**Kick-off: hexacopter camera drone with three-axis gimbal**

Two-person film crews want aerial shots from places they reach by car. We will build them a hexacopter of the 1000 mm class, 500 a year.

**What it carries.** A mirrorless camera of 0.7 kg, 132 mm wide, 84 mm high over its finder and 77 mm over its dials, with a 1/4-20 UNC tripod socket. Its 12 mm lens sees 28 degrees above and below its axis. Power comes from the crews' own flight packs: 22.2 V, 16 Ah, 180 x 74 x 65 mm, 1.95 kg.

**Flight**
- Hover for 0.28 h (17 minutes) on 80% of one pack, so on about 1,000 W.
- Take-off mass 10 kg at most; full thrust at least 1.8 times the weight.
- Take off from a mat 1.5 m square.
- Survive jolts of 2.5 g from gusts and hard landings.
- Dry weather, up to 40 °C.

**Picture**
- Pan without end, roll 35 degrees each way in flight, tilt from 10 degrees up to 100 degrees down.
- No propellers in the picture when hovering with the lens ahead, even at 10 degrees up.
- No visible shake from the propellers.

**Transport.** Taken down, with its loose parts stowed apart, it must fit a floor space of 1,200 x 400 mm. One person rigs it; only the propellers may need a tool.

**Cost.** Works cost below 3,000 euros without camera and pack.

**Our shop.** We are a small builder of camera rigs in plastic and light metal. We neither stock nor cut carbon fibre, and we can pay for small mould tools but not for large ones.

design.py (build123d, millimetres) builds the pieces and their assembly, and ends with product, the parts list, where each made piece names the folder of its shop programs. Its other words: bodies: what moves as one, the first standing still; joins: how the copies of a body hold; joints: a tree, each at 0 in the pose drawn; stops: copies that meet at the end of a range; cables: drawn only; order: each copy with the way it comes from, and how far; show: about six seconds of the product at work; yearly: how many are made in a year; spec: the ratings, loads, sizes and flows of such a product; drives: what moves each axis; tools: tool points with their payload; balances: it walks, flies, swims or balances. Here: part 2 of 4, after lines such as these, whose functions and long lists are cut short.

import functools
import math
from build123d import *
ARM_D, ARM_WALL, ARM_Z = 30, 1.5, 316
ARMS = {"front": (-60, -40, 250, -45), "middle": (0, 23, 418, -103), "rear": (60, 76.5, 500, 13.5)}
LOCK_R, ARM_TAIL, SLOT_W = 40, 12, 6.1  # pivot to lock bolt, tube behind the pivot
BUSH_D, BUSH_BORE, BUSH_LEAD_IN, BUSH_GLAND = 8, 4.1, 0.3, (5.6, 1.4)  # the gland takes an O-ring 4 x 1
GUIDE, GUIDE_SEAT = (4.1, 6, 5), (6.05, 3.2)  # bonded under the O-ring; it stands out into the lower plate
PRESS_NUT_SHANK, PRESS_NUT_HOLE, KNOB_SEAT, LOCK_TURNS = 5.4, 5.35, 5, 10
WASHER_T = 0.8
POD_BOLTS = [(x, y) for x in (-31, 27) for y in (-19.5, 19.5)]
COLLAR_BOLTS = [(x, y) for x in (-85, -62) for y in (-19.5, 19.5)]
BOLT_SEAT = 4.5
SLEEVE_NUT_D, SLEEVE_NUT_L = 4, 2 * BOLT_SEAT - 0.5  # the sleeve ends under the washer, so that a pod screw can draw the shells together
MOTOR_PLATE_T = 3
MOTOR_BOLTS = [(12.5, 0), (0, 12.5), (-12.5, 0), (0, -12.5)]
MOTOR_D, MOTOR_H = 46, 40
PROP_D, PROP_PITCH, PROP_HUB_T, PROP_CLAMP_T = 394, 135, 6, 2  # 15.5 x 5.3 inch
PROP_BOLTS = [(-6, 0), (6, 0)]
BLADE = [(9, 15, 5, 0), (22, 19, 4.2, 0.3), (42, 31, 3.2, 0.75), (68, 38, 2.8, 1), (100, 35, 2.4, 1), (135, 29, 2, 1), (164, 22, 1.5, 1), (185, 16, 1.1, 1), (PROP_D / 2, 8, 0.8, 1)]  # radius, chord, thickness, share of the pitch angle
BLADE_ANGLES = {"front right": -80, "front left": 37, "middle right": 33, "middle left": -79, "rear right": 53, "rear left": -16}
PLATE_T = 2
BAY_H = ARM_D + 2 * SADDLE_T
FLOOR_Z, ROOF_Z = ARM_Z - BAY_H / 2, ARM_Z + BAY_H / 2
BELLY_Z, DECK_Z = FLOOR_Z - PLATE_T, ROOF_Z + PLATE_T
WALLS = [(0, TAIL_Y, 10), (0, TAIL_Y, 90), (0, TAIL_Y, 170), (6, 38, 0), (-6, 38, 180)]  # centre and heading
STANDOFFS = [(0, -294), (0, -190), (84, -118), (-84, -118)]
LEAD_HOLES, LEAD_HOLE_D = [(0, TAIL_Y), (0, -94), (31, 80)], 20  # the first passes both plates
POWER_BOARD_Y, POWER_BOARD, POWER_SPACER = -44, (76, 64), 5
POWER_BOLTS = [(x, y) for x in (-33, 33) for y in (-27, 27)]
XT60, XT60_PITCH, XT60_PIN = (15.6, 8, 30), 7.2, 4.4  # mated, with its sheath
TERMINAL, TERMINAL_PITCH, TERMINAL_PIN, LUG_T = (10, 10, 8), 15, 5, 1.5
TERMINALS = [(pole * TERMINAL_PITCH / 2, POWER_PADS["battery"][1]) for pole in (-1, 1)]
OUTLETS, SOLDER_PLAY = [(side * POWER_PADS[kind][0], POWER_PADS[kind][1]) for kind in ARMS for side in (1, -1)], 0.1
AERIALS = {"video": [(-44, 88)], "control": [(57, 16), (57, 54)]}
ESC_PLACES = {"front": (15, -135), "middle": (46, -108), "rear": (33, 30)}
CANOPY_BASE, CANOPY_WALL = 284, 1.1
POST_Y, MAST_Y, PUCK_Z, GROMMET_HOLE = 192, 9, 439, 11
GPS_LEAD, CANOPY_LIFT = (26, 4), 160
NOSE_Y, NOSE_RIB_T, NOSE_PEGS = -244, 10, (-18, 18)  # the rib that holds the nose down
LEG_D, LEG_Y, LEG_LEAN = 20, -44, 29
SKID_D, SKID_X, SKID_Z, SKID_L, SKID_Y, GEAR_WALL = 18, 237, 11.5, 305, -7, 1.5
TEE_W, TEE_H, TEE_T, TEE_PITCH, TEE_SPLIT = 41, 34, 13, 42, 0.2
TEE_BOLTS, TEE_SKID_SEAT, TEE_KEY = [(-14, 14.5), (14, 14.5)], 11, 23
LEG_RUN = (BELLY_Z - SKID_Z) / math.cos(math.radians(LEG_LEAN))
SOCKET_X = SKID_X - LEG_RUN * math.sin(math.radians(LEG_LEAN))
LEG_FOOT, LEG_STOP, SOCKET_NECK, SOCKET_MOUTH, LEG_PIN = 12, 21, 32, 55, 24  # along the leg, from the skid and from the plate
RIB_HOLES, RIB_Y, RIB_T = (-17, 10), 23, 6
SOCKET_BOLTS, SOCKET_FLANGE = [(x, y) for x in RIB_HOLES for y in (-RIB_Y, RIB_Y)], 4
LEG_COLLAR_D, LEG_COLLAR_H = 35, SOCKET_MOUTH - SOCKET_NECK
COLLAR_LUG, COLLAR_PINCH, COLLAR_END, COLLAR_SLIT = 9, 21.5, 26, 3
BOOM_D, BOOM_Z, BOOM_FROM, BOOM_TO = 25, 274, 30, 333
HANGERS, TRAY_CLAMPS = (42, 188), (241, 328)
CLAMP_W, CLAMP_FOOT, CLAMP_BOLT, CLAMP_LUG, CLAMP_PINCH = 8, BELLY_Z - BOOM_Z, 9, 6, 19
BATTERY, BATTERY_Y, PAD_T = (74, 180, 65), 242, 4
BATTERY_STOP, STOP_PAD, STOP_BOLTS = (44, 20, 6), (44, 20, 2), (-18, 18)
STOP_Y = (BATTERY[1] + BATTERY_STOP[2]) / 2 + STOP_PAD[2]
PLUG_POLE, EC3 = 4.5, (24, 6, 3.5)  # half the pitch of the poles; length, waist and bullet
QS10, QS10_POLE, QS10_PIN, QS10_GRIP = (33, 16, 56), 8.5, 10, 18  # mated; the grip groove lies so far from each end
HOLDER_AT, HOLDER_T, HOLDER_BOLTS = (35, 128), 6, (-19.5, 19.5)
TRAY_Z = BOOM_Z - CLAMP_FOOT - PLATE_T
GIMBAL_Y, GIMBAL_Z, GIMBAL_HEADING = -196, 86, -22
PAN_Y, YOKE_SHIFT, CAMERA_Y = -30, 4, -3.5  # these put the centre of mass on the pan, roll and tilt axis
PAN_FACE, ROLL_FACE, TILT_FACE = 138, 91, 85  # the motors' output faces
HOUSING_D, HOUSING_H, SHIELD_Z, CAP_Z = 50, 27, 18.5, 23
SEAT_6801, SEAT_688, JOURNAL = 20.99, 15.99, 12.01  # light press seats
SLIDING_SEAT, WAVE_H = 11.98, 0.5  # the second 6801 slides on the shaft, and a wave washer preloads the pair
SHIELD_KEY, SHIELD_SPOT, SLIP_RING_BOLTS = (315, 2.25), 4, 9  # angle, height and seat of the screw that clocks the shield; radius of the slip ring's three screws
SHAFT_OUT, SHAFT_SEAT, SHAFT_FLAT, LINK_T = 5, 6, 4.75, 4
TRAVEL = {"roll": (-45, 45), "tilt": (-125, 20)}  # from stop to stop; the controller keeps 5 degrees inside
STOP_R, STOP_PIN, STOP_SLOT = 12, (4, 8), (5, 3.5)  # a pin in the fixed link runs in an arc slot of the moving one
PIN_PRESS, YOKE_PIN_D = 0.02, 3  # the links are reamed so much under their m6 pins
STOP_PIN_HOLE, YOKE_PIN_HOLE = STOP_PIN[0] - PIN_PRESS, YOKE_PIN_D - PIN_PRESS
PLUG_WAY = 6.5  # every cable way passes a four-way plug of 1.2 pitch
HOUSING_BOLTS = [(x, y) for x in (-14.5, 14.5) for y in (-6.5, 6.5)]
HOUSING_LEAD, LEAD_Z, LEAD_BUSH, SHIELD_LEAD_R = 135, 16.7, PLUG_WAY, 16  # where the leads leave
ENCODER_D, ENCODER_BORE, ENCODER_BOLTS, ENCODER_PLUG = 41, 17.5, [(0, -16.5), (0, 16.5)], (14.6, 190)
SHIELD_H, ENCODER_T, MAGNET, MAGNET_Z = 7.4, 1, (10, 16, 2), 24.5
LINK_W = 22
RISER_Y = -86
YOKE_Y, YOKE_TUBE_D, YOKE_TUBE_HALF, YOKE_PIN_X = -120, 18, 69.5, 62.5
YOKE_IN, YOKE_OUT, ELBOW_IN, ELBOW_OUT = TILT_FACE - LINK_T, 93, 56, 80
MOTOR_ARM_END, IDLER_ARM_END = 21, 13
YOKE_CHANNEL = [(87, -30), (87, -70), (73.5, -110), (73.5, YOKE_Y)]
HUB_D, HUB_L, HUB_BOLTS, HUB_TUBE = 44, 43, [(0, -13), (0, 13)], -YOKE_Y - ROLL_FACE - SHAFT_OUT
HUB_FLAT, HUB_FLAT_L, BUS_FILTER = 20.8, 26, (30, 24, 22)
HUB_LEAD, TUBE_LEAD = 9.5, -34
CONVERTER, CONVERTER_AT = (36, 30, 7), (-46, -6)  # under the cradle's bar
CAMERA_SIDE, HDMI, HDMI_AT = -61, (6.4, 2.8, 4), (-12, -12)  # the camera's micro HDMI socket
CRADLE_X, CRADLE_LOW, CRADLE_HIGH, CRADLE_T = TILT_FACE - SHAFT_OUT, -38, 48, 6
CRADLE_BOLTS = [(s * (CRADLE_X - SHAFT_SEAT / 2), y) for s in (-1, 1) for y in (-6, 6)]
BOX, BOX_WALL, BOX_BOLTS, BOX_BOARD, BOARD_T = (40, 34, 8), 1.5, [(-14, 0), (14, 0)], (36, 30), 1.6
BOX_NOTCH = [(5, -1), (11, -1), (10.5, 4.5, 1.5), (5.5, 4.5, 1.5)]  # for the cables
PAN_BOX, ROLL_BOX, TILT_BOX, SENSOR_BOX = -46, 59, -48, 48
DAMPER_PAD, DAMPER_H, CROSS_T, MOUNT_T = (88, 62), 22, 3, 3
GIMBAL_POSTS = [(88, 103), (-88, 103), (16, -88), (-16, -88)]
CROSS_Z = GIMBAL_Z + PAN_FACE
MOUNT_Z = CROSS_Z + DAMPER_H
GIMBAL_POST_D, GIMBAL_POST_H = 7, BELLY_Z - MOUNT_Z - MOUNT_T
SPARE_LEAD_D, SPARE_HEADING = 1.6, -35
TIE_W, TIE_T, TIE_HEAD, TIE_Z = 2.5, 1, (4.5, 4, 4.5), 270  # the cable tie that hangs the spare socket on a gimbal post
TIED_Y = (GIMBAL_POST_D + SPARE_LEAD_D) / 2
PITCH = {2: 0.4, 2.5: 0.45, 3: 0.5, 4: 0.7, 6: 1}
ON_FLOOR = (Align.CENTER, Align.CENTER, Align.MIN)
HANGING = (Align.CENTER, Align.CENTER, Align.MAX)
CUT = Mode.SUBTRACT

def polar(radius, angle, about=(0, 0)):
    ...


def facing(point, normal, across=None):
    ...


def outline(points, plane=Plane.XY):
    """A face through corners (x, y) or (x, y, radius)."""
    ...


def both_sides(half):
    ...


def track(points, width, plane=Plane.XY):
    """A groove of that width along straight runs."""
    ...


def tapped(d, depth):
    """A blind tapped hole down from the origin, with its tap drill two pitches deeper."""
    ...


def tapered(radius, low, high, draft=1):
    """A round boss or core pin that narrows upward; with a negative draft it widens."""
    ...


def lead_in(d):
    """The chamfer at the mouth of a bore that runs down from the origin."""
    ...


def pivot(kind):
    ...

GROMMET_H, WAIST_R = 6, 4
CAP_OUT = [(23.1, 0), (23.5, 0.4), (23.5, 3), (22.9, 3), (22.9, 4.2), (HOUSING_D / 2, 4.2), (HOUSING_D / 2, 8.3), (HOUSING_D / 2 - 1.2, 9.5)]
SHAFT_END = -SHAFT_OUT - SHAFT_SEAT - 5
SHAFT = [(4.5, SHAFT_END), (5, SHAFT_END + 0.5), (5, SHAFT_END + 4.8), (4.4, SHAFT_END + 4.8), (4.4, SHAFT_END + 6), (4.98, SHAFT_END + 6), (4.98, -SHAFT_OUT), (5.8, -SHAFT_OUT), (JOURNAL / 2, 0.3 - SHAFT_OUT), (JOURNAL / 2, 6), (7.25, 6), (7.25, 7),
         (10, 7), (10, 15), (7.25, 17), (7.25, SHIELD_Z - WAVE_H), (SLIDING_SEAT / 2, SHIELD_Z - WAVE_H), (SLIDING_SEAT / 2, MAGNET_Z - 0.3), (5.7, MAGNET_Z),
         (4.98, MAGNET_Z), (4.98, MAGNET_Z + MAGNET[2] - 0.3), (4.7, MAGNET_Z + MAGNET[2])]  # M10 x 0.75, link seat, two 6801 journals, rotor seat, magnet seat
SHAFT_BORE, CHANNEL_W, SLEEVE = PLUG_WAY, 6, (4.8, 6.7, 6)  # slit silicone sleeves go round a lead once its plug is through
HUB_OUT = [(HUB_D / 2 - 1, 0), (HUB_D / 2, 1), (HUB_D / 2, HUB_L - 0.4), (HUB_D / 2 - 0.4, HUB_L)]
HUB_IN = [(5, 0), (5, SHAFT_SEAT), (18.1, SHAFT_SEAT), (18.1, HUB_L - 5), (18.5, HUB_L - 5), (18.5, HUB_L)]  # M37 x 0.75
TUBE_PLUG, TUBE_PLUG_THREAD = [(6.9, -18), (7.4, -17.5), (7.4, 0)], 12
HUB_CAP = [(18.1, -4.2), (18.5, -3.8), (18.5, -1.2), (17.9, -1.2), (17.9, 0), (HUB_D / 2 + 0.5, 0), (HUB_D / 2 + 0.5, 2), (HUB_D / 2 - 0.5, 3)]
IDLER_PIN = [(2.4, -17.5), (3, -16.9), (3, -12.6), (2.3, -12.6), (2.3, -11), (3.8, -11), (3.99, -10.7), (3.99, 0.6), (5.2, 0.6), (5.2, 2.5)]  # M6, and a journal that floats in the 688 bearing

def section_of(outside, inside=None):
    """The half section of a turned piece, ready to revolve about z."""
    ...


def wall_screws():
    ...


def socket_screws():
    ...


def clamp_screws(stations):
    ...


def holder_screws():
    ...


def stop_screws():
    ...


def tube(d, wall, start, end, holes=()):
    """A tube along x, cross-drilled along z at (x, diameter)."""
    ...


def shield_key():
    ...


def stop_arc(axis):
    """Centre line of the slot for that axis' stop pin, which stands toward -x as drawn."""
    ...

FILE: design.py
def make_yoke_hub():
    with BuildPart() as hub:
        revolve(section_of(HUB_OUT, HUB_IN), Axis.Z)
        with Locations((-HUB_FLAT, 0, HUB_TUBE)):  # flat for the bus filter
            Box(2, HUB_D, HUB_FLAT_L, align=(Align.MAX, Align.CENTER, Align.CENTER), mode=CUT)
        with Locations((0, 0, HUB_TUBE)):
            Cylinder(YOKE_TUBE_D / 2 + 0.05, HUB_D + 2, rotation=(90, 0, 0), mode=CUT)
        with Locations(*HUB_BOLTS):
            Cylinder(1.5, SHAFT_SEAT, align=ON_FLOOR, mode=CUT)
        with Locations(facing((12, 0, SHAFT_SEAT / 2), (1, 0, 0))):  # set screw
            Cylinder(1.5, 12, align=HANGING, mode=CUT)
            Cylinder(1.7, 12, align=ON_FLOOR, mode=CUT)
        with Locations(facing((0, 0, HUB_LEAD), (-1, 0, 0))):  # the bus comes out of the roll shaft
            Cylinder(PLUG_WAY / 2, HUB_D, align=ON_FLOOR, mode=CUT)
        with BuildSketch():
            SlotArc(stop_arc("roll"), STOP_SLOT[0])
        extrude(amount=STOP_SLOT[1], dir=(0, 0, 1), mode=CUT)
    return hub.part


def make_hub_cap():
    with BuildPart() as cap:
        revolve(section_of(HUB_CAP), Axis.Z)
    return cap.part


def make_yoke_tube():
    with BuildPart() as cross:
        add(tube(YOKE_TUBE_D, GEAR_WALL, -YOKE_TUBE_HALF, YOKE_TUBE_HALF, [(-YOKE_PIN_X, YOKE_PIN_D)]))
        with Locations(*[facing((x - YOKE_SHIFT, 0, 0), (0, 1, 0)) for _, x in HUB_BOLTS]):  # the hub's screws pass one wall and clamp the other
            Cylinder(1.6, YOKE_TUBE_D, align=ON_FLOOR, mode=CUT)
            Cylinder(3, YOKE_TUBE_D, align=HANGING, mode=CUT)
        with Locations(facing((TUBE_LEAD, 0, 0), (0, 1, 0))):  # the bus comes in from the filter
            Cylinder(PLUG_WAY / 2, YOKE_TUBE_D, align=ON_FLOOR, mode=CUT)
    return cross.part


def make_tube_plug():
    """Bonded in the yoke tube; its screw draws the idler arm against the tube's end."""
    with BuildPart() as plug:
        revolve(section_of(TUBE_PLUG), Axis.Z)
        add(tapped(4, TUBE_PLUG_THREAD), mode=CUT)
    return plug.part


def yoke_plan(side, front):
    back, neck = YOKE_Y - LINK_W / 2, YOKE_Y + LINK_W / 2
    corners = [(YOKE_IN, front, 3.2), (YOKE_OUT, front, 3.2), (YOKE_OUT, -71, 20), (ELBOW_OUT, neck, 20), (ELBOW_OUT, back - 0.5, 5), (ELBOW_IN, back - 0.5, 3.2), (ELBOW_IN, neck + 1, 3.2), (ELBOW_IN + 12, neck + 1, 5.5), (YOKE_IN, -69, 20)]
    return [(side * x, y, r) for x, y, r in corners]


def yoke_arm(side, front):
    """A cranked arm from the yoke tube to the tilt axis."""
    with BuildPart() as arm:
        extrude(outline(yoke_plan(side, front)), amount=LINK_W / 2, both=True)
        fillet(arm.faces().filter_by(Plane.XY).edges(), 3)
        with BuildSketch(Plane.YZ):  # the elbow is rounded about the tube
            with Locations((YOKE_Y, 0)):
                Rectangle(LINK_W, 2 * LINK_W, align=(Align.MAX, Align.CENTER))
                Circle(LINK_W / 2 + 0.2, mode=CUT)
        extrude(amount=side * YOKE_OUT, mode=CUT)
        with Locations(facing((0, YOKE_Y, 0), (side, 0, 0))):
            Cylinder(YOKE_TUBE_D / 2 + 0.05, YOKE_TUBE_HALF, align=ON_FLOOR, mode=CUT)
        with Locations(facing((side * ELBOW_IN, YOKE_Y, 0), (-side, 0, 0))):
            add(lead_in(YOKE_TUBE_D + 0.1), mode=CUT)
    return arm.part


def make_motor_arm():
    with BuildPart() as arm:
        add(yoke_arm(-1, MOTOR_ARM_END))
        extrude(track([(-x, y) for x, y in YOKE_CHANNEL], CHANNEL_W, Plane.XY.offset(-LINK_W / 2)), amount=15, mode=CUT)  # cable way in the underside
        with Locations(facing((0, YOKE_Y, 0), (-1, 0, 0))):
            Cylinder(6, YOKE_CHANNEL[-1][0], align=ON_FLOOR, mode=CUT)
        with Locations((-YOKE_PIN_X, YOKE_Y)):
            Cylinder(YOKE_PIN_HOLE / 2, LINK_W + 2, mode=CUT)
        with Locations(facing((-TILT_FACE, 0, 0), (-1, 0, 0))):
            Cylinder(HOUSING_D / 2 + 0.3, 10, align=ON_FLOOR, mode=CUT)
        with Locations(facing((-YOKE_IN, 0, 0), (1, 0, 0), (0, 1, 0))):
            Cylinder(6.5, LINK_T, align=HANGING, mode=CUT)
            with Locations(*HOUSING_BOLTS):
                CounterSinkHole(1.35, 2.85, LINK_T, 90)
            with Locations((-STOP_R, 0)):
                Cylinder(STOP_PIN_HOLE / 2, LINK_T, align=HANGING, mode=CUT)
        with Locations(*[facing((-YOKE_OUT, TILT_BOX + y, 0), (1, 0, 0)) for y, _ in BOX_BOLTS]):
            Cylinder(1.25, 5, align=ON_FLOOR, mode=CUT)
    return arm.part


def make_idler_arm():
    with BuildPart() as arm:
        add(yoke_arm(1, IDLER_ARM_END))
        with Locations(facing((YOKE_OUT, 0, 0), (1, 0, 0))):  # 688 bearing seat
            CounterBoreHole(6.5, SEAT_688 / 2, 7, YOKE_OUT - YOKE_IN)
            add(lead_in(SEAT_688), mode=CUT)
        with Locations(facing((ELBOW_OUT, YOKE_Y, 0), (1, 0, 0))):
            CounterSinkHole(2.2, 4.5, ELBOW_OUT - YOKE_TUBE_HALF, 90)
    return arm.part


def make_idler_pin():
    with BuildPart() as pin:
        revolve(section_of(IDLER_PIN), Axis.Z)
        with Locations((0, 0, IDLER_PIN[-1][1])):  # driver slot
            Box(12, 1.5, 1.2, align=HANGING, mode=CUT)
    return pin.part


def cradle_side(bore, stop=None):
    """x across the cradle's depth, y up, z from the outer face inward."""
    with BuildPart() as side:
        with BuildSketch():
            add(outline(both_sides([(LINK_W / 2, CRADLE_LOW), (LINK_W / 2, CRADLE_HIGH)])))
            if stop:
                SlotArc(stop, STOP_SLOT[0] + 2 * SHAFT_SEAT)
                SlotArc(stop, STOP_SLOT[0], mode=CUT)
            else:
                add(track([(0, -17), (0, CRADLE_LOW + 18)], 10), mode=CUT)
            Circle(bore / 2, mode=CUT)
            add(track([(0, 17), (0, CRADLE_HIGH - 18)], 10), mode=CUT)
        extrude(amount=SHAFT_SEAT)
        with Locations(*[facing((x, y, SHAFT_SEAT / 2), (0, y, 0)) for _, x in CRADLE_BOLTS[:2] for y in (CRADLE_LOW, CRADLE_HIGH)]):
            add(tapped(3, 8), mode=CUT)
    return side.part


def make_cradle_drive_side():
    with BuildPart() as side:
        add(cradle_side(10, stop_arc("tilt")))
        with Locations(facing((0, 0, SHAFT_SEAT / 2), (1, 0, 0))):
            Cylinder(1.5, LINK_W, align=ON_FLOOR, mode=CUT)
    return side.part


def make_cradle_idler_side():
    """Of steel, to weigh against the tilt motor."""
    return cradle_side(6)


def make_cradle_bar():
    with BuildPart() as bar:
        with BuildSketch():
            RectangleRounded(2 * CRADLE_X, LINK_W, 2)
            with Locations(*CRADLE_BOLTS):
                Circle(1.6, mode=CUT)
        extrude(amount=CRADLE_T)
    return bar.part


def make_camera_plate():
    with BuildPart() as plate:
        with BuildSketch():
            add(outline(both_sides([(30, -22, 8), (42, -LINK_W / 2, 8), (CRADLE_X, -LINK_W / 2, 2), (CRADLE_X, LINK_W / 2, 2), (30, LINK_W / 2, 8), (22, 18, 8)])))
            SlotOverall(22, 6.6, rotation=90, mode=CUT)  # balance slot for the 1/4-20 UNC camera screw
            add(track([(-22, 0), (-66, 0)], 10), mode=CUT)
            with Locations(*[(SENSOR_BOX + x, 0) for x, _ in BOX_BOLTS]):
                Circle(1.25, mode=CUT)
            with Locations(*CRADLE_BOLTS):
                Circle(1.6, mode=CUT)
        extrude(amount=CRADLE_T)
    return plate.part


def box_block(inset=0):
    with BuildPart() as block:
        with BuildSketch():
            RectangleRounded(BOX[0] - 2 * inset, BOX[1] - 2 * inset, 3.5 - inset)
        extrude(amount=BOX[2] - inset, taper=1.5)
        fillet(block.edges().group_by(Axis.Z)[-1], 2 - inset)
    return block.part


def make_box_half():
    """Its bosses hold a board against a second half, or against a link."""
    with BuildPart() as half:
        add(box_block())
        add(box_block(BOX_WALL), mode=CUT)
        extrude(outline(BOX_NOTCH, Plane.YZ), amount=BOX[0], both=True, mode=CUT)
        with Locations(*BOX_BOLTS):
            add(tapered(2.6, BOARD_T / 2, BOX[2] - 1, -1))
            add(tapered(1.45, 0, BOX[2], 0.6), mode=CUT)
    return half.part


def board(size, bolts, hole):
    with BuildPart() as bare:
        with BuildSketch():
            RectangleRounded(*size, 2)
            with Locations(*bolts):
                Circle(hole / 2, mode=CUT)
        extrude(amount=BOARD_T)
    return bare.part


def power_board_blank():
    return board(POWER_BOARD, POWER_BOLTS, 3.2)


def make_power_board():
    with BuildPart() as bare:
        add(power_board_blank())
        with Locations(*TERMINALS):
            Hole((TERMINAL_PIN + SOLDER_PLAY) / 2)
        with Locations(*OUTLETS):
            with GridLocations(XT60_PITCH, 0, 2, 1):
                Hole((XT60_PIN + SOLDER_PLAY) / 2)
    return bare.part


def make_driver_board():
    return board(BOX_BOARD, BOX_BOLTS, 2.7)


def make_sensor_board():
    return board(BOX_BOARD, BOX_BOLTS, 2.7)


def make_encoder_board():
    with BuildPart() as bare:
        with BuildSketch():
            Circle(ENCODER_D / 2)
            Circle(ENCODER_BORE / 2, mode=CUT)
            with Locations(*ENCODER_BOLTS):
                Circle(1.1, mode=CUT)
            add(track([polar(r, HOUSING_LEAD) for r in (SHIELD_LEAD_R, ENCODER_D)], PLUG_WAY), mode=CUT)
        extrude(amount=ENCODER_T)
    return bare.part


# ---------------------------------------------------------------- bought parts
def ring(bore, outside, height):
    with BuildPart() as part:
        Cylinder(outside / 2, height, align=ON_FLOOR)
        Hole(bore / 2)
    return part.part


def make_screw(standard, d, length):
    with BuildPart() as screw:
        if standard == "ISO4762":
            head, top = {2: 1.9, 2.5: 2.25, 3: 2.75}[d], d
            profile = [(d / 2, 0), (head, 0), (head, 0.9 * d), (head - 0.1 * d, d)]
        elif standard == "ISO7380":
            head, top = {2.5: 2.35, 3: 2.85, 4: 3.8}[d], 0.55 * d
            profile = [(d / 2, 0), (head, 0), (head, 0.09 * d), (0.68 * d, top, 0.4 * d), (0.4 * d, top)]
        elif standard == "ISO10642":
            profile, top = [(d / 2, -0.62 * d), (1.12 * d, 0)], 0
        elif standard == "TAPPING":
            profile, top = [(d / 2, 0), (2.75, 0), (2.75, 1.4), (1.8, 2.4)], 2.4
        else:
            profile, top = [(d / 2, 0)], 0
        tip = [(0.3, -length), (d / 2, 2.3 - length)] if standard == "TAPPING" else [(0.38 * d, -length), (d / 2, 0.12 * d - length)]
        revolve(section_of(tip + profile), Axis.Z)
        with BuildSketch(Plane.XY.offset(top)):
            RegularPolygon(0.25 * d if standard == "ISO4026" else 0.32 * d, 6, major_radius=False)
        extrude(amount=-0.4 * d, mode=CUT)
    return screw.part


def make_nut(d, flats, height, insert=0):
    with BuildPart() as nut:
        with BuildSketch():
            RegularPolygon(flats / 2, 6, major_radius=False)
        extrude(amount=height)
        if insert:
            with Locations((0, 0, height)):
                Cone(0.47 * flats, 0.4 * flats, insert, align=ON_FLOOR)
        Hole(d / 2)
    return nut.part


def make_press_nut():
    with BuildPart() as nut:
        revolve(section_of([(PRESS_NUT_SHANK / 2, -0.9), (PRESS_NUT_SHANK / 2, 0), (3.95, 0), (3.95, 2)], [(2, -0.9), (2, 2)]), Axis.Z)
    return nut.part


def make_insert(d, length):
    with BuildPart() as insert:
        Cylinder((d + 1) / 2, length, align=HANGING)
        Hole(d / 2)
    return insert.part


def make_sleeve_nut():
    """Knurled under its head. It dowels the pod's shells and motor plate together."""
    r = SLEEVE_NUT_D / 2
    with BuildPart() as nut:
        revolve(section_of([(r - 0.2, -SLEEVE_NUT_L), (r - 0.02, 0.6 - SLEEVE_NUT_L), (r - 0.02, -2.5), (r + 0.04, -2.2), (r + 0.04, 0), (3, 0), (3, 1.2)]), Axis.Z)
        Hole(1.25)
    return nut.part


def make_pod_screw():
    """The origin lies under its captive washer."""
    with BuildPart() as screw:
        Cylinder(3, 0.5, align=ON_FLOOR)
        with Locations((0, 0, 0.5)):
            add(make_screw("ISO4762", 2.5, 8))
    return screw.part


def make_o_ring(bore, cord):
    with BuildPart() as seal:
        Torus((bore + cord) / 2, cord / 2)
    return seal.part


def make_rod(d, length):
    with BuildPart() as pin:
        Cylinder(d / 2, length, align=ON_FLOOR)
        chamfer(pin.edges().filter_by(GeomType.CIRCLE), 0.3)
    return pin.part


def make_knob(stud, d):
    """A lobed thumb screw."""
    with BuildPart() as knob:
        Cylinder(d / 2 + 2.5, 6, align=ON_FLOOR)
        with BuildSketch(Plane.XY.offset(1 if d > 4 else 6)):
            Circle(d / 2 + 6)
            with PolarLocations(d / 2 + 7.3, 6, 30):
                Circle(2.8, mode=CUT)
        extrude(amount=5)
        Cylinder(d / 2, stud, align=HANGING)
    return knob.part


def make_case(size, radius=2, sockets=0):
    """A cased or sleeved unit, with a row of sockets in its front end."""
    with BuildPart() as case:
        Box(*size, align=ON_FLOOR)
        fillet(case.edges(), radius)
        if sockets:
            with BuildSketch(Plane.XZ.offset(size[1] / 2)):
                with Locations((0, size[2] / 2)):
                    with GridLocations(4, 0, sockets, 1):
                        Rectangle(2.8, min(8, size[2] - 5))
            extrude(amount=-2, mode=CUT)
    return case.part


def make_motor_base():
    with BuildPart() as base:
        revolve(section_of([(17, 0), (20, 4), (20, 6), (6.5, 6), (6.5, 29)], [(4.5, 0), (4.5, 6), (3.7, 6), (3.7, 25), (4.5, 25), (4.5, 29)]), Axis.Z)
        with Locations(*MOTOR_BOLTS):
            Hole(1.5)
    return base.part


def make_motor_stator():
    with BuildPart() as stator:
        with BuildSketch(Plane.XY.offset(13)):
            Circle(9)
            with PolarLocations(13.5, 18):
                Rectangle(11, 1.6)
            with PolarLocations(18.7, 18):
                Rectangle(1, 5.2)
        extrude(amount=14)
        with BuildSketch(Plane.XY.offset(10)):  # coils
            with PolarLocations(14, 18):
                Polygon((-3.8, -1.5), (3.8, -2.6), (3.8, 2.6), (-3.8, 1.5), align=None)
        extrude(amount=20)
        Hole(6.5)
    return stator.part


def make_motor_ring():
    with BuildPart() as band:
        with Locations((0, 0, 9)):
            add(ring(MOTOR_D - 4, MOTOR_D, 20))
        with BuildSketch(Plane.XY.offset(13)):  # magnets
            with PolarLocations(20.4, 24):
                Rectangle(1.4, 4)
        extrude(amount=14)
    return band.part


def make_motor_bell():
    """The spoked top with its shaft and the clip that keeps it in the bearings."""
    with BuildPart() as bell:
        revolve(section_of([(2, 0.6), (2, 1.3), (2.8, 1.3), (2.8, 2), (2, 2), (2, 29), (2.8, 29), (2.8, 31), (9, 31), (10, 35), (13, 34.6), (20.6, 30), (20.6, 29), (MOTOR_D / 2, 29), (MOTOR_D / 2, 31), (14.5, 36.6, 8), (10, 37.2), (10, MOTOR_H), (2, MOTOR_H), (2, MOTOR_H + 7.5)]), Axis.Z)
        with BuildSketch(Plane.XY.offset(29.5)):
            with PolarLocations(0, 6, 30):
                add(outline([(11.5, -2.6, 1.5), (19, -7.2, 1.5), (20.4, 0, 10), (19, 7.2, 1.5), (11.5, 2.6, 1.5)]))
        extrude(amount=10, mode=CUT)
        with Locations(*[(x, y, MOTOR_H) for x, y in PROP_BOLTS]):
            Cylinder(1.5, 7, align=HANGING, mode=CUT)
    return bell.part


def make_propeller(hand):
    """hand 1 lifts turning anticlockwise from above, -1 clockwise."""
    sections = []
    for radius, chord, thick, share in BLADE:
        c, s = polar(1, share * math.degrees(math.atan(PROP_PITCH / (2 * math.pi * radius))))
        lead = 0.5 - 0.12 * share

        def point(along, up):
            u, v = (lead - along) * chord, up * thick
            return Vector(radius, hand * (u * c - v * s), PROP_HUB_T / 2 + u * s + v * c)
        upper = Edge.make_spline([point(*p) for p in ((0, 0), (0.08, 0.36), (0.32, 0.55), (0.68, 0.4), (1, 0.1))], parameters=[0, 1, 2.5, 4, 5])
        lower = Edge.make_spline([point(*p) for p in ((1, -0.1), (0.68, -0.24), (0.32, -0.42), (0.08, -0.3), (0, 0))], parameters=[0, 1, 2.5, 4, 5])
        sections.append(Wire([upper, Edge.make_line(point(1, 0.1), point(1, -0.1)), lower]))
    with BuildPart() as propeller:
        Cylinder(12.5, PROP_HUB_T, align=ON_FLOOR, rotation=(0, 0, 90))
        with PolarLocations(0, 2):
            add(Solid.make_loft(sections))
        Cylinder(2.03, 20, mode=CUT)
        with Locations(*PROP_BOLTS):
            Cylinder(1.55, 20, mode=CUT)
    return propeller.part


def make_gimbal_stator():
    with BuildPart() as stator:
        add(ring(28, 43.95, 8))
        with PolarLocations(17.5, 12, 5):
            Box(5, 1.6, 20, mode=CUT)
    return stator.part


def make_slip_ring_case():
    with BuildPart() as case:
        revolve(section_of([(6.2, -1.5), (6.2, 0), (12, 0), (12, 2), (6.2, 2), (6.2, 16)], [(2.53, -1.5), (2.53, 12), (0, 12), (0, 16)]), Axis.Z)
        with PolarLocations(SLIP_RING_BOLTS, 3):
            Hole(1.2)
    return case.part


def make_damper():
    with BuildPart() as damper:
        top = DAMPER_H + MOUNT_T
        outside = [(6, -CROSS_T - 2), (6, -CROSS_T), (4, -CROSS_T), (4, 0), (7, 0), (7, 2), (6, 3), (10.5, DAMPER_H / 2, 9), (6, DAMPER_H - 3), (7, DAMPER_H - 2), (7, DAMPER_H), (4, DAMPER_H), (4, top), (6, top), (6, top + 2)]
        revolve(section_of(outside, [(2.2, -CROSS_T - 2), (2.2, 2), (8.4, DAMPER_H / 2, 7), (2.2, DAMPER_H - 2), (2.2, top + 2)]), Axis.Z)
    return damper.part

def make_grommet():
    with BuildPart() as grommet:
        h, lip = GROMMET_H / 2, CANOPY_WALL / 2 + 0.4
        revolve(section_of([(6.3, -h, 1), (6.3, -lip), (GROMMET_HOLE / 2, -lip), (GROMMET_HOLE / 2, lip), (7, lip), (7, h, 1)], [(WAIST_R - 0.1, -h), (WAIST_R - 0.1, h)]), Axis.Z)
    return grommet.part


def make_plate_grommet():
    with BuildPart() as grommet:
        r = LEAD_HOLE_D / 2
        revolve(section_of([(r + 1.5, -2, 1), (r + 1.5, 0), (r, 0), (r, PLATE_T), (r + 2.5, PLATE_T), (r + 2.5, PLATE_T + 2, 1)], [(r - 2, -2, 1), (r - 2, PLATE_T + 2, 1)]), Axis.Z)
    return grommet.part


def make_lead_bush():
    with BuildPart() as bush:
        revolve(section_of([(LEAD_BUSH / 2 + 0.1, -1.8), (LEAD_BUSH / 2 + 0.1, 0), (4.3, 0), (4.3, 1.5, 0.7)], [(2.25, -1.8), (2.25, 1.5)]), Axis.Z)
    return bush.part


def make_puck():
    with BuildPart() as puck:
        revolve(outline([(0, 0), (25, 0, 2), (25, 7.5, 3.5), (14, 10, 20), (0, 10)], Plane.XZ), Axis.Z)
        with Locations(facing((22, 0, 3.5), (1, 0, 0))):
            Cylinder(2.8, 6, align=ON_FLOOR)
    return puck.part


def make_strap():
    with BuildPart() as strap:
        high = BATTERY[2] + PAD_T + PLATE_T
        with BuildSketch(Plane.XZ):
            RectangleRounded(BATTERY[0] + 3, high + 3, 1.6)
            Rectangle(BATTERY[0], high, mode=CUT)
        extrude(amount=10, both=True)
    return strap.part


def tied_bundle(grow):
    """The line that a band takes round a gimbal post and the pair of leads on its +y side."""
    post, lead = GIMBAL_POST_D / 2 + grow, SPARE_LEAD_D / 2 + grow
    apart = math.hypot(SPARE_LEAD_D / 2, TIED_Y)
    lean = math.acos(SPARE_LEAD_D / 2 / apart) - math.acos((post - lead) / apart)
    with BuildSketch() as bundle:
        Circle(post)
        add(outline(both_sides([polar(post, math.degrees(lean)), (SPARE_LEAD_D / 2 + lead * math.tan(math.pi / 4 - lean / 2), TIED_Y + lead, lead)])))
    return bundle.sketch


def make_cable_tie():
    """Pulled tight, with its tail cut off."""
    with BuildPart() as tie:
        extrude(tied_bundle(TIE_T), amount=TIE_W / 2, both=True)
        extrude(tied_bundle(0), amount=TIE_W, both=True, mode=CUT)
        with Locations((0, -(GIMBAL_POST_D + TIE_T + TIE_HEAD[1]) / 2)):
            Box(*TIE_HEAD)
    return tie.part


def make_plug(length, waist, bullet):
    """The housing of a two-pole bullet plug."""
    with BuildPart() as plug:
        Box(2 * PLUG_POLE, waist, length, align=HANGING)
        with Locations((-PLUG_POLE, 0), (PLUG_POLE, 0)):
            Cylinder(5, length, align=HANGING)
            Hole(bullet / 2)
    return plug.part


def make_battery_plug():
    """Both halves, mated, each with a grip groove."""
    wide, high, length = QS10
    with BuildPart() as plug:
        with BuildSketch():
            SlotOverall(wide, high)
        extrude(amount=length)
        for z, groove in ((QS10_GRIP, HOLDER_T + 0.2), (length / 2, 0.4), (length - QS10_GRIP, HOLDER_T + 0.2)):
            with BuildSketch(Plane.XY.offset(z)):
                SlotOverall(wide + 2, high + 2)
                SlotOverall(wide - 2, high - 2, mode=CUT)
            extrude(amount=groove / 2, both=True, mode=CUT)
        with Locations((-QS10_POLE, 0), (QS10_POLE, 0)):
            Hole(QS10_PIN / 2)
    return plug.part


def make_controller_plug():
    """An XT60 plug in its upright socket; the bevelled end, which is minus, keys it."""
    x, y = XT60[0] / 2, XT60[1] / 2
    with BuildPart() as plug:
        extrude(outline([(-x, y), (-x, -y), (x - 2.4, -y), (x, 2.4 - y), (x, y - 2.4), (x - 2.4, y)]), amount=XT60[2])
        with GridLocations(XT60_PITCH, 0, 2, 1):
            Hole(XT60_PIN / 2)
    return plug.part


def make_terminal():
    with BuildPart() as terminal:
        Box(*TERMINAL, align=ON_FLOOR)
        Cylinder(TERMINAL_PIN / 2, BOARD_T + 0.5, align=HANGING)
        with Locations((0, 0, TERMINAL[2])):
            Cylinder(2, 6.5, align=HANGING, mode=CUT)
    return terminal.part


def make_cable_lug():
    with BuildPart() as lug:
        extrude(track([(0, 0), (0, 6)], 9), amount=LUG_T)
        with Locations(facing((0, 8, 3.4), (0, 1, 0))):
            Cylinder(3.5, 10, align=ON_FLOOR)
        Hole(2.15)
    return lug.part


def make_current_sensor():
    """The plus lead passes through its window."""
    with BuildPart() as sensor:
        add(make_case((20, 12, 26), 1.5))
        with Locations((0, 0, 18)):
            Cylinder(4, 14, rotation=(90, 0, 0), mode=CUT)
    return sensor.part


def make_aerial(tip):
    """Hangs from an M6 stud, through which its coaxial lead leaves."""
    with BuildPart() as aerial:
        revolve(section_of([*tip, (3.5, -10), (5.5, -8), (5.5, 0), (3, 0), (3, 6.5), (2.5, 7)]), Axis.Z)
    return aerial.part


def make_video_converter():
    with BuildPart() as converter:
        add(make_case(CONVERTER, 1))
        with Locations(facing((-CONVERTER[0] / 2, CAMERA_Y + HDMI_AT[0] - CONVERTER_AT[1], CONVERTER[2] / 2), (1, 0, 0), (0, 1, 0))):
            Box(*HDMI, align=ON_FLOOR, mode=CUT)
    return converter.part


def make_video_ribbon():
    """A flat HDMI lead with an angled plug at each end, from the camera's side up to the converter."""
    (x0, z0), (x1, z1) = ends = (CAMERA_SIDE, HDMI_AT[1]), (CONVERTER_AT[0] - CONVERTER[0] / 2, CRADLE_HIGH - CONVERTER[2] / 2)
    with BuildPart() as ribbon:
        run = [(x0 - 2, z0, 0), (x0 - 2, z0 + 12, 20), (x1 - 2, z1 - 20, 20), (x1 - 2, z1, 0)]
        extrude(outline(run + [(x - 0.5, z, r) for x, z, r in reversed(run)], Plane.XZ), amount=4.5, both=True)
        with Locations(*[facing((x, 0, z), (1, 0, 0), (0, 1, 0)) for x, z in ends]):
            Box(HDMI[0], HDMI[1] + 0.04, HDMI[2], align=ON_FLOOR)  # the socket's springs grip the shell
            Box(11, 6, 3.5, align=HANGING)
    return ribbon.part


def make_camera():
    """The lens looks along +y; the tripod socket lies under the origin."""
    with BuildPart() as camera:
        extrude(outline([(CAMERA_SIDE, -26, 6), (71, -26, 8), (71, 40, 14), (40, 40, 12), (36, 14, 3), (CAMERA_SIDE, 14, 8)], Plane.XY.offset(CRADLE_LOW)), amount=69)
        fillet(camera.faces().sort_by(Axis.Z)[-1].edges(), 2.5)
        extrude(outline(both_sides([(28, 28), (17, 46, 6)]), Plane.XZ.offset(25)), amount=-46)  # finder
        extrude(outline(both_sides([(18, 23, 6), (16, 44, 8)]), Plane.XZ.offset(24)), amount=16)  # eyecup
        extrude(outline(both_sides([(11, 28, 3), (11, 39, 3)]), Plane.XZ.offset(36)), amount=5, mode=CUT)
        extrude(outline([(-54, -35, 3), (30, -35, 3), (30, 19, 3), (-54, 19, 3)], Plane.XZ.offset(25)), amount=5)  # screen
        extrude(outline([(-46, -31), (25, -31), (25, 14), (-46, 14)], Plane.XZ.offset(29.4)), amount=1, mode=CUT)
        with Locations((-43, -8, 30), (41, -10, 30)):  # mode dials
            Cylinder(10, 9, align=ON_FLOOR)
        with Locations((56, 27, 30)):
            Cylinder(5, 3.5, align=ON_FLOOR)
        with BuildSketch(Plane.XZ.offset(25)):  # control wheel and buttons
            with Locations((48, -16)):
                Circle(11)
            with Locations((39, 4), (52, 4), (39, -32), (56, -32), (34, 23), (-30, 25), (-44, 25)):
                Circle(3)
        extrude(amount=3)
        with Locations(facing((0, 13, -2), (0, 1, 0))):
            add(Solid.revolve(section_of([(30, 0), (30, 7), (27, 7), (27, 14), (28.5, 15), (28.5, 34), (27, 35), (27, 47), (23, 47), (20, 43), (10, 45)]), 360, Axis.Z))
        with Locations((0, 0, CRADLE_LOW)):
            Cylinder(6.35 / 2, 7, align=ON_FLOOR, mode=CUT)
        with Locations(facing((CAMERA_SIDE, *HDMI_AT), (1, 0, 0), (0, 1, 0))):
            Box(*HDMI, align=ON_FLOOR, mode=CUT)
    return camera.part


# ---------------------------------------------------------------- where everything goes, in the order of assembly
PLACES, BODIES, JOINS, JOINTS, STOPS, DRIVES, CABLES = {}, {"frame": []}, [], [], [], [], []
UP, DOWN, FLIP = (0, 0, 1), (0, 0, -1), Rot(180, 0, 0)


def spot(place, *point):
    return [round(v, 3) for v in (place * Pos(*point or (0, 0, 0))).position]


def heading_of(place, way):
    return [round(v, 6) for v in (place * Pos(*way)).position - place.position]


def at(points, z, turn=Rot(0, 0, 0)):
    return [Pos(x, y, z) * turn for x, y in points]


def join(how, one, *others):
    JOINS.extend([one, other, how] for other in others)


class Bench:
    """Steps of assembly in one frame. Each copy comes in along "way", in its own coordinates."""

    def __init__(self, name, frame=Location(), body="frame"):
        self.name, self.frame, self.body, self.steps = name, frame, body, []

    def copy(self, piece, place, body=None):
        PLACES.setdefault(piece, []).append(self.frame * place)
        name = f"{piece}-{len(PLACES[piece])}"
        BODIES.setdefault(body or self.body, []).append(name)
        return name

    def put(self, piece, *places, way=UP, travel=30, body=None, along_with=(), **words):
        places = places or [Location()]
        names = [self.copy(piece, place, body) for place in places]
        self.steps.append({"put": names + list(along_with), **(words or {"from": heading_of(self.frame * places[0], way), "travel": travel})})
        return names[0] if len(names) == 1 else names

    def take(self, other, way=UP, travel=60):
        self.steps += [{"group": other.name, "steps": other.steps}, {"put": ["@" + other.name], "from": heading_of(other.frame, way), "travel": travel}]


def hinge(name, on, moves, place, way=UP, **words):
    JOINTS.append({"name": name, "type": "hinge", "on": on, "moves": moves, "at": spot(place), "axis": heading_of(place, way), **words})


def bush(bench, name, place, way, ringed=True):
    """An arm bush with its guide sleeve; for a thumb screw, the sleeve shuts an O-ring in."""
    parts = Bench(name, bench.frame * place, bench.body)
    barrel = parts.put("Arm bush")
    if ringed:
        parts.put("O-ring", Pos(0, 0, GUIDE_SEAT[1] + BUSH_GLAND[1] / 2), way=DOWN)
    guide = parts.put("Guide sleeve", Pos(0, 0, GUIDE_SEAT[1] - GUIDE[2]), way=DOWN)
    join("glue", guide, barrel)
    bench.take(parts, way, 40)
    return barrel, guide


def thumb_screw(name, on, place):
    """A knob on its bolt, up through both plates; an O-ring in the bush keeps it from dropping out or shaking loose."""
    screw = Bench(f"{name} knob", place * FLIP, f"{name} knob")
    screw.put("Lock knob")
    screw.put("Lock bolt", Pos(0, 0, KNOB_SEAT), travel=50)
    main.take(screw)
    hinge(f"{name} lock", on, screw.body, place, DOWN, type="screw", pitch=PITCH[4], range=[0, LOCK_TURNS * 360], comes_out=True)


SIDES = {"left": 1, "right": -1}
main = Bench("drone")

# ---- Lower plate with walls, pillars and boom
lower = main.put("Lower plate", Pos(0, 0, BELLY_Z))
main.put("Plate grommet", *at(LEAD_HOLES, BELLY_Z), travel=10)
main.put("Wall", *[Pos(x, y, ARM_Z) * Rot(0, 0, heading) for x, y, heading in WALLS])
main.put("Wall screw", *at(wall_screws(), BELLY_Z, FLIP))
main.put("Standoff", *at(STANDOFFS, FLOOR_Z))
main.put("Button screw M3x8", *at(STANDOFFS, BELLY_Z, FLIP))
post_places = [(x, y + GIMBAL_Y) for x, y in GIMBAL_POSTS]
posts = main.put("Gimbal post", *at(post_places, MOUNT_Z + MOUNT_T), way=DOWN)
main.put("Button screw M3x8", *at(post_places, FLOOR_Z))
HOLDER = Pos(*HOLDER_AT, BELLY_Z) * Rot(90, 0, 0)
BATTERY_PLUG = facing((HOLDER_AT[0], HOLDER_AT[1] - QS10_GRIP, BELLY_Z - QS10[1] / 2), (0, 1, 0), (1, 0, 0))
main.put("Battery plug", BATTERY_PLUG, way=(0, 1, 0), along_with=[main.copy("Battery plug contact", BATTERY_PLUG * Pos(x, 0)) for x in (-QS10_POLE, QS10_POLE)])
main.put("Plug holder", HOLDER, way=(0, -1, 0))
main.put("Button screw M3x8", *at(holder_screws(), FLOOR_Z))

rack = Bench("battery rack")
boom = rack.put("Boom", Pos(0, 0, BOOM_Z) * Rot(0, 0, 90))
for y in HANGERS + TRAY_CLAMPS:
    seat = facing((0, y, BOOM_Z), (0, -1, 0), (1 if y in HANGERS else -1, 0, 0))
    join("clamp", rack.put("Boom clamp", seat, way=DOWN, travel=BOOM_TO - y + 10), boom)
    rack.put("Cap screw M3x12", seat * facing((CLAMP_LUG, -CLAMP_PINCH, 0), (1, 0, 0)))
tray = rack.put("Battery tray", Pos(0, BATTERY_Y, TRAY_Z), way=DOWN)
rack.put("Button screw M3x8", *at(clamp_screws(TRAY_CLAMPS), TRAY_Z, FLIP))
for end in (1, -1):
    lip = facing((0, BATTERY_Y + end * STOP_Y, TRAY_Z), (0, -end, 0), (end, 0, 0))
    join("glue", rack.put("Battery stop", lip, way=(0, -1, 0)), rack.put("Stop pad", lip * Pos(0, -STOP_PAD[1] / 2, BATTERY_STOP[2] / 2)))
rack.put("Button screw M3x8", *at(stop_screws(), TRAY_Z + PLATE_T))
join("glue", tray, rack.put("Grip pad", Pos(0, BATTERY_Y, TRAY_Z - PAD_T), way=DOWN))
main.take(rack, DOWN)
main.put("Button screw M3x8", *at(clamp_screws(HANGERS), FLOOR_Z))

# ---- Power electronics between the plates
power_bolts = [(x, y + POWER_BOARD_Y) for x, y in POWER_BOLTS]
POWER_Z = FLOOR_Z + POWER_SPACER + BOARD_T
main.put("Board spacer", *at(power_bolts, FLOOR_Z))
power = Bench("power board", Pos(0, POWER_BOARD_Y, POWER_Z))
power_board = power.put("Power board", Pos(0, 0, -BOARD_T))
join("solder", power_board, *power.put("Power terminal", *at(TERMINALS, 0)))
for x, y in OUTLETS:
    pins = [power.copy("Controller plug contact", Pos(x + pole * XT60_PITCH / 2, y, -BOARD_T)) for pole in (-1, 1)]
    power.put("Controller plug", Pos(x, y), along_with=pins)
    join("solder", power_board, *pins)
main.take(power)
main.put("Button screw M3x14", *at(power_bolts, POWER_Z))
main.put("Lock nut M3", *at(power_bolts, BELLY_Z, FLIP))
LUGS = [power.frame * p for p in at(TERMINALS, TERMINAL[2])]
main.put("Cable lug", *LUGS)
main.put("Button screw M4x6", *[p * Pos(0, 0, LUG_T) for p in LUGS])
for kind, places in AERIALS.items():
    main.put(f"{kind.capitalize()} aerial", *at(places, BELLY_Z), way=DOWN)
    main.put("Thin nut M6", *at(places, FLOOR_Z))
MODULE, VIDEO, AMMETER = Pos(-32, 138, FLOOR_Z), Pos(32, 138, FLOOR_Z), Pos(-2, 26, FLOOR_Z)
join("glue", lower, main.put("Current sensor", AMMETER))
join("glue", lower, *main.put("Speed controller", *at([(side * x, y) for x, y in ESC_PLACES.values() for side in (1, -1)], FLOOR_Z)), main.put("Power module", MODULE), main.put("Video transmitter", VIDEO))

# ---- Arms
ROOTS, ROTORS, SPINS, PARKED, LOCKS = {}, {}, {}, {}, {}
for row, (kind, (_, heading, reach, fold)) in enumerate(ARMS.items()):
    for hand, side in SIDES.items():
        name, bearing = f"{kind} {hand}", 90 - side * (90 - heading)
        root = ROOTS[name] = Pos(side * pivot(kind)[0], pivot(kind)[1], ARM_Z) * Rot(0, 0, bearing)
        pod, spun = Pos(reach, 0, 0), Rot(0, 0, BLADE_ANGLES[name] - bearing)
        arm = Bench(f"{name} arm", root, f"{name} arm")
        arm_copy = arm.put(f"{kind.capitalize()} arm")
        fitting = arm.put("Root fitting", way=(-1, 0, 0), travel=65)
        bolts = [(0, 0), (LOCK_R, 0)]
        pivot_bush, _ = bush(arm, f"{name} pivot bush", Pos(0, 0, -BAY_H / 2), DOWN, ringed=False)
        LOCKS[name] = bush(arm, f"{name} lock bush", Pos(LOCK_R, 0, -BAY_H / 2), DOWN)
        saddles = [copy for turn in (Location(), FLIP) for copy in arm.put("Arm saddle", *[turn * p for p in at(bolts, -BAY_H / 2)], way=DOWN)]
        join("glue", arm_copy, fitting, pivot_bush, LOCKS[name][0], *saddles)
        shell = arm.put("Pod shell", pod * FLIP)
        join("press", shell, *arm.put("Sleeve nut", *[pod * p for p in at(POD_BOLTS + COLLAR_BOLTS, -BOLT_SEAT, FLIP)]))
        arm.put("Belly cap", pod * FLIP, way=DOWN)
        motor = Bench(f"{name} motor", root * pod * Pos(0, 0, MOTOR_PLATE_T / 2), arm.body)
        motor.put("Motor plate", Pos(0, 0, -MOTOR_PLATE_T))
        stator, magnets = motor.copy("Motor stator", Location()), motor.copy("Motor magnet ring", spun, f"{name} rotor")
        motor.put("Motor base", along_with=[stator, magnets, motor.copy("Motor bell", spun, f"{name} rotor"), *[motor.copy("Motor bearing", Pos(0, 0, z)) for z in (2, 25)]])
        motor.put("Button screw M3x8", *at(MOTOR_BOLTS, -MOTOR_PLATE_T, FLIP))
        arm.take(motor)
        arm.put("Pod shell", pod, travel=55)
        arm.put("Pod screw", *[pod * p for p in at(POD_BOLTS + COLLAR_BOLTS, BOLT_SEAT)])  # 0.2 N m with thread lock; the shells are conditioned first
        main.take(arm)
        ROTORS[name], SPINS[name] = motor.frame * spun * Pos(0, 0, MOTOR_H), -side * (-1) ** row
        PARKED[name] = (bearing - BLADE_ANGLES[name]) % 180
        hinge(f"{name} rotor", arm.body, f"{name} rotor", motor.frame * Pos(0, 0, 16))
        DRIVES.append({"joint": f"{name} rotor", "by": [stator, magnets], "rated": 0.45, "peak": 0.7, "speed": 42000, "brake": False})

# ---- Upper plate and flight electronics
join("glue", bush(main, "nose bush", Pos(0, NOSE_Y, FLOOR_Z), UP)[0], lower)
deck = Bench("deck")
upper = deck.put("Upper plate", Pos(0, 0, ROOF_Z))
join("press", upper, *deck.put("Press nut", *[root * Pos(LOCK_R, 0, DECK_Z - ARM_Z) for root in ROOTS.values()]))
deck.put("Canopy post", Pos(0, POST_Y, DECK_Z))
deck.put("Mast foot", Pos(0, MAST_Y, DECK_Z))
deck.put("Button screw M3x8", *at([(0, POST_Y), (0, MAST_Y)], ROOF_Z, FLIP))
SOCKETS = {hand: Pos(side * SOCKET_X, LEG_Y, BELLY_Z) * Rot(0, 0, 90 - 90 * side) for hand, side in SIDES.items()}
deck.put("Leg rib", *[under * Pos(0, y, ARM_Z - BELLY_Z) * Rot(90, 0, 0) for under in SOCKETS.values() for y in (-RIB_Y, RIB_Y)], way=(0, -1, 0))
deck.put("Button screw M3x8", *at(socket_screws(), DECK_Z))
main.take(deck)
main.put("Wall screw", *at(wall_screws(), DECK_Z))
main.put("Button screw M3x8", *at(STANDOFFS, DECK_Z))
over, under = ([root * turn * Pos(0, 0, DECK_Z - ARM_Z) for root in ROOTS.values()] for turn in (Location(), FLIP))
main.put("Washer M4", *over)
main.put("Pivot bolt", *[p * Pos(0, 0, WASHER_T) for p in over], travel=50)
main.put("Washer M4", *under, travel=15)
main.put("Lock nut M4", *[p * Pos(0, 0, WASHER_T) for p in under], travel=15)
# Spread, an arm's guide sleeve stands at the end of its slot, under the press nut, and the lock bolt clamps both plates on the bush.
for kind, (*_, fold) in ARMS.items():
    for hand, side in SIDES.items():
        name = f"{kind} {hand}"
        thumb_screw(name, "frame", ROOTS[name] * Pos(LOCK_R, 0, BELLY_Z - ARM_Z))
        lock_bush, guide = LOCKS[name]
        first = {f"{name} lock": LOCK_TURNS * 360, f"{name} rotor": PARKED[name]}
        if kind != "rear":
            first |= {"canopy lock": LOCK_TURNS * 360, "canopy": CANOPY_LIFT}
        if kind == "middle":
            first |= {**next(j["after"] for j in JOINTS if j["name"] == f"front {hand} fold"), f"front {hand} fold": ARMS["front"][3]}
        hinge(f"{name} fold", "frame", f"{name} arm", ROOTS[name], (0, 0, side), range=sorted([0, fold]), after=first, holds_by=[lower, lock_bush])
        STOPS += [{"joint": f"{name} fold", "at": end, "between": [guide, lower]} for end in (0, fold)]
thumb_screw("canopy", "canopy", Pos(0, NOSE_Y, BELLY_Z))
PILOT, RADIO = Pos(0, -42, DECK_Z), Pos(0, 92, DECK_Z)
join("glue", upper, main.put("Flight controller", PILOT), main.put("Receiver", RADIO))

# ---- Legs
for hand, side in SIDES.items():
    under = SOCKETS[hand]
    lean = Pos(side * SOCKET_X, LEG_Y, BELLY_Z) * Rot(0, -side * LEG_LEAN, 0)
    socket = main.put("Leg socket", under * Rot(0, -LEG_LEAN, 0), way=DOWN)
    join("press", main.put("Dowel 5x28", lean * facing((0, -14, -LEG_PIN), (0, 1, 0))), socket)
    main.put("Cap screw M3x12", *[under * p for p in at(SOCKET_BOLTS, -SOCKET_FLANGE, FLIP)])
    band = lean * facing((0, 0, LEG_COLLAR_H / 2 - SOCKET_MOUTH), (0, 0, -side), (0, 1, 0))  # lugs inboard, knob aft
    join("clamp", main.put("Leg collar", band, way=(0, 0, side)), socket)
    gear = Bench(f"{hand} leg", lean * Pos(0, 0, -LEG_RUN))
    skid = gear.put("Skid", facing((0, SKID_Y - LEG_Y, 0), (1, 0, 0), (0, 1, 0)))
    for y in (0, TEE_PITCH):
        outer, inner = (facing((0, y, 0), (s, 0, 0), (0, s, 0)) for s in (side, -side))
        halves = [gear.put("Tee half", inner)]
        if not y:
            leg, tee = gear.put("Leg", facing((0, 0, 0), (0, 1, 0), UP), way=(0, side, 0)), halves
        halves.append(gear.put("Tee half", outer))
        gear.put("Nut M2.5", *[inner * p for p in at(TEE_BOLTS, BOLT_SEAT) + [Pos(0, 0, TEE_SKID_SEAT)]])
        gear.put("Cap screw M2.5x12", *[outer * p for p in at(TEE_BOLTS, BOLT_SEAT)])
        gear.put("Button screw M2.5x25", outer * Pos(0, 0, TEE_SKID_SEAT))
    for end in (1, -1):
        join("press", gear.put("Skid cap", facing((0, SKID_Y - LEG_Y + end * SKID_L / 2, 0), (0, -end, 0)), way=DOWN), skid)
    main.take(gear, DOWN)
    main.put("Leg thumb screw", band * facing((COLLAR_LUG, -COLLAR_PINCH, 0), (1, 0, 0)))
    join("glue", leg, *tee)
    join("clamp", socket, leg)


# ---- Gimbal
def gimbal_motor(axis, frame, on, moves, turn=0, **words):
    """One of the three like joints; z runs from the output face to the cap."""
    unit, turned = Bench(f"{axis} motor", frame, on), Rot(0, 0, turn)
    housing = unit.put("Motor housing")
    join("press", unit.put("Lead bush", facing((*polar(HOUSING_D / 2, HOUSING_LEAD), LEAD_Z), (*polar(1, HOUSING_LEAD), 0))), housing)
    rings = [unit.copy("Bearing 6801 inner", Pos(0, 0, z), moves) for z in (1, SHIELD_Z)]
    join("press", unit.put("Bearing 6801 outer", Pos(0, 0, 1), along_with=rings[:1]), housing)
    stator = unit.put("Gimbal stator", Pos(0, 0, 7))
    join("glue", stator, housing)
    rotor = Bench(f"{axis} rotor", frame * turned, moves)
    shaft, magnets = rotor.put("Gimbal shaft"), rotor.put("Gimbal rotor", Pos(0, 0, 7))
    sleeves = [rotor.put("Sleeve", Pos(0, 0, SHAFT_END), way=DOWN), rotor.put("Sleeve", Pos(0, 0, SHAFT[-1][1] - SLEEVE[2]))]
    unit.take(rotor)
    unit.put("Wave washer", Pos(0, 0, SHIELD_Z - WAVE_H), body=moves)
    lid = Bench(f"{axis} shield", frame * Pos(0, 0, SHIELD_Z), on)
    shield = lid.put("End shield")
    join("press", lid.put("Bearing 6801 outer", way=DOWN, along_with=rings[1:]), shield)
    join("press", lid.put("Sleeve", Pos(*polar(SHIELD_LEAD_R, HOUSING_LEAD))), shield)
    lid.put("Encoder board", Pos(0, 0, SHIELD_H))
    lid.put("Cap screw M2x6", *at(ENCODER_BOLTS, SHIELD_H + ENCODER_T))
    unit.take(lid)
    unit.put("Set screw M2x4", Pos(0, 0, SHIELD_Z) * shield_key())
    join("press", shaft, *rings, *sleeves)  # the second ring is a sliding fit, held by the wave washer
    join("glue", shaft, magnets, unit.put("Encoder magnet", Pos(0, 0, MAGNET_Z), body=moves))
    cap = unit.put("Motor cap", Pos(0, 0, CAP_Z))
    top = Pos(0, 0, CAP_Z + CAP_OUT[-1][1])
    if axis == "pan":
        brush = unit.copy("Slip ring rotor", top * Pos(0, 0, -9), moves)
        unit.put("Slip ring case", top, along_with=[brush])
        unit.put("Cap screw M2x4", *[top * Pos(*polar(SLIP_RING_BOLTS, angle), 2) for angle in (0, 120, 240)])
        join("press", brush, sleeves[1])
    else:
        join("glue", unit.put("Cap plug", top), cap)
    hinge(axis, on, moves, frame * Pos(0, 0, 12), **words)
    DRIVES.append({"joint": axis, "by": [stator, magnets], "rated": 0.2, "peak": 0.4, "speed": 60 if axis == "roll" else 150, "brake": False})
    return unit


def on_shaft(bench, frame, body):
    """Nut and set screw that hold a link on a motor's shaft."""
    bench.put("Shaft nut", frame * Pos(0, 0, -SHAFT_OUT - SHAFT_SEAT) * FLIP, travel=45, body=body)
    bench.put("Set screw M3x6", frame * facing((SHAFT_FLAT + 6, 0, -SHAFT_OUT - SHAFT_SEAT / 2), (1, 0, 0)), travel=20, body=body)


def stopped(axis, pin, fixed_link, moving_link):
    join("press", pin, fixed_link)
    STOPS.extend({"joint": axis, "at": end, "between": [pin, moving_link]} for end in TRAVEL[axis])


def boxed(bench, piece, place, body, base=True):
    """A board between two box halves, or without the base flat on its link under one."""
    middle = place * Pos(0, 0, BOX[2])
    if base:
        bench.put("Box half", middle * FLIP, way=DOWN, body=body)
    bench.put(piece, middle * Pos(0, 0, -BOARD_T / 2), body=body)
    bench.put("Box half", middle, body=body)
    bench.put("Button screw M2.5x20" if base else "Button screw M2.5x14", *[middle * p for p in at(BOX_BOLTS, BOX[2])], body=body)


MOUNT = Pos(0, GIMBAL_Y, 0)
GIMBAL = Pos(0, GIMBAL_Y, GIMBAL_Z) * Rot(0, 0, GIMBAL_HEADING) * Pos(0, -PAN_Y)
YOKE = GIMBAL * Pos(YOKE_SHIFT, 0)
PAN = MOUNT * Pos(0, 0, CROSS_Z) * Rot(0, 0, 90)
ROLL = GIMBAL * facing((0, -ROLL_FACE, 0), (0, 1, 0), DOWN)
TILT = YOKE * facing((-TILT_FACE, 0, 0), (-1, 0, 0), (0, 1, 0))
HUB = ROLL * Pos(0, 0, -SHAFT_OUT) * FLIP
BOXES = {"pan": MOUNT * Pos(0, PAN_BOX, CROSS_Z), "roll": GIMBAL * facing((0, RISER_Y, ROLL_BOX), (0, -1, 0), DOWN),
         "tilt": YOKE * facing((-YOKE_OUT, TILT_BOX, 0), (-1, 0, 0), (0, 1, 0)), "sensor": YOKE * Pos(SENSOR_BOX, 0, CRADLE_LOW - CRADLE_T + BOX[2] - BOARD_T / 2) * FLIP}

cradle = Bench("cradle", body="cradle")
motor_arm = cradle.put("Motor arm", YOKE, body="yoke")
yoke_tube = cradle.put("Yoke tube", YOKE * Pos(0, YOKE_Y), way=(1, 0, 0), body="yoke")
join("glue", yoke_tube, motor_arm, cradle.put("Tube plug", YOKE * facing((YOKE_TUBE_HALF, YOKE_Y, 0), (1, 0, 0)), body="yoke"))
join("press", cradle.put("Dowel 3x22", YOKE * Pos(-YOKE_PIN_X, YOKE_Y, -LINK_W / 2), body="yoke"), motor_arm)
join("press", motor_arm, *cradle.put("Sleeve", *[YOKE * Pos(-x, y + dy, -4) * Rot(90, 0, 0) for (x, y), dy in zip(YOKE_CHANNEL[1:3], (7, -1))], way=(0, -1, 0), body="yoke"))
join("press", cradle.put("Lead bush", YOKE * facing((TUBE_LEAD, YOKE_Y + YOKE_TUBE_D / 2, 0), (0, 1, 0)), body="yoke"), yoke_tube)
tilt_pin = cradle.put("Stop pin", TILT * Pos(-STOP_R, 0) * FLIP, body="yoke")
cradle.take(gimbal_motor("tilt", TILT, "yoke", "cradle", way=DOWN, range=TRAVEL["tilt"]))
cradle.put("Countersunk screw M2.5x8", *[TILT * p for p in at(HOUSING_BOLTS, -LINK_T, FLIP)], body="yoke")
boxed(cradle, "Driver board", BOXES["tilt"], "yoke")
stopped("tilt", tilt_pin, motor_arm, cradle.put("Cradle drive side", YOKE * facing((-CRADLE_X, 0, 0), (1, 0, 0), (0, 1, 0))))
on_shaft(cradle, TILT, "cradle")
bar = cradle.put("Cradle bar", YOKE * Pos(0, 0, CRADLE_HIGH))
join("glue", cradle.put("Video converter", YOKE * Pos(*CONVERTER_AT, CRADLE_HIGH - CONVERTER[2]), way=DOWN), bar)
cradle.put("Cradle idler side", YOKE * facing((CRADLE_X, 0, 0), (-1, 0, 0), (0, -1, 0)), way=DOWN)
cradle.put("Button screw M3x12", *[YOKE * p for p in at(CRADLE_BOLTS, CRADLE_HIGH + CRADLE_T)])
camera_plate = cradle.put("Camera plate", YOKE * Pos(0, 0, CRADLE_LOW - CRADLE_T), way=DOWN)
cradle.put("Button screw M3x12", *[YOKE * p for p in at(CRADLE_BOLTS, CRADLE_LOW - CRADLE_T, FLIP)])
boxed(cradle, "Sensor board", BOXES["sensor"], "cradle", base=False)

gimbal = Bench("gimbal")
cross = gimbal.put("Damper cross", MOUNT * Pos(0, 0, CROSS_Z))
gimbal.take(gimbal_motor("pan", PAN, "frame", "pan arm", GIMBAL_HEADING))
gimbal.put("Countersunk screw M2.5x8", *[PAN * p for p in at(HOUSING_BOLTS, -CROSS_T, FLIP)])
boxed(gimbal, "Driver board", BOXES["pan"], "frame")
pan_arm = gimbal.put("Pan arm", GIMBAL, way=DOWN, body="pan arm")
on_shaft(gimbal, PAN * Rot(0, 0, GIMBAL_HEADING), "pan arm")
roll_pin = gimbal.put("Stop pin", ROLL * Pos(-STOP_R, 0) * FLIP, body="pan arm")
gimbal.take(gimbal_motor("roll", ROLL, "pan arm", "yoke", range=TRAVEL["roll"]))  # standing on its skids, it has room for 34 degrees
gimbal.put("Countersunk screw M2.5x8", *[ROLL * p for p in at(HOUSING_BOLTS, -LINK_T, FLIP)], body="pan arm")
boxed(gimbal, "Driver board", BOXES["roll"], "pan arm")
gimbal.body = "yoke"
hub = gimbal.put("Yoke hub", HUB)
stopped("roll", roll_pin, pan_arm, hub)
join("press", gimbal.put("Sleeve", HUB * facing((-17, 0, HUB_LEAD), (-1, 0, 0)), travel=10), hub)
on_shaft(gimbal, ROLL, "yoke")
gimbal.put("Hub spacer", *[HUB * p for p in at(HUB_BOLTS, SHAFT_SEAT)], travel=45)
gimbal.take(cradle, heading_of(GIMBAL, (-1, 0, 0)), 100)
gimbal.put("Cap screw M3x16", *[HUB * p for p in at(HUB_BOLTS, HUB_TUBE - math.sqrt((YOKE_TUBE_D / 2 - GEAR_WALL) ** 2 - 2.75**2))], travel=45)
join("glue", yoke_tube, hub)  # retaining compound in both reamed seats carries the camera's overhang; the screws clock the tube and back the bond
gimbal.put("Hub cap", HUB * Pos(0, 0, HUB_L))
FILTER_TOP = GIMBAL * Pos(0, YOKE_Y, HUB_FLAT + BUS_FILTER[1])
filter_case = FILTER_TOP * facing((0, -BUS_FILTER[2] / 2, -BUS_FILTER[1] / 2), (0, 1, 0), (1, 0, 0))
join("glue", gimbal.put("Bus filter", filter_case, way=(0, -1, 0), along_with=[gimbal.copy("Bus filter socket", FILTER_TOP)]), hub)
idler_arm = gimbal.put("Idler arm", YOKE, way=(1, 0, 0))
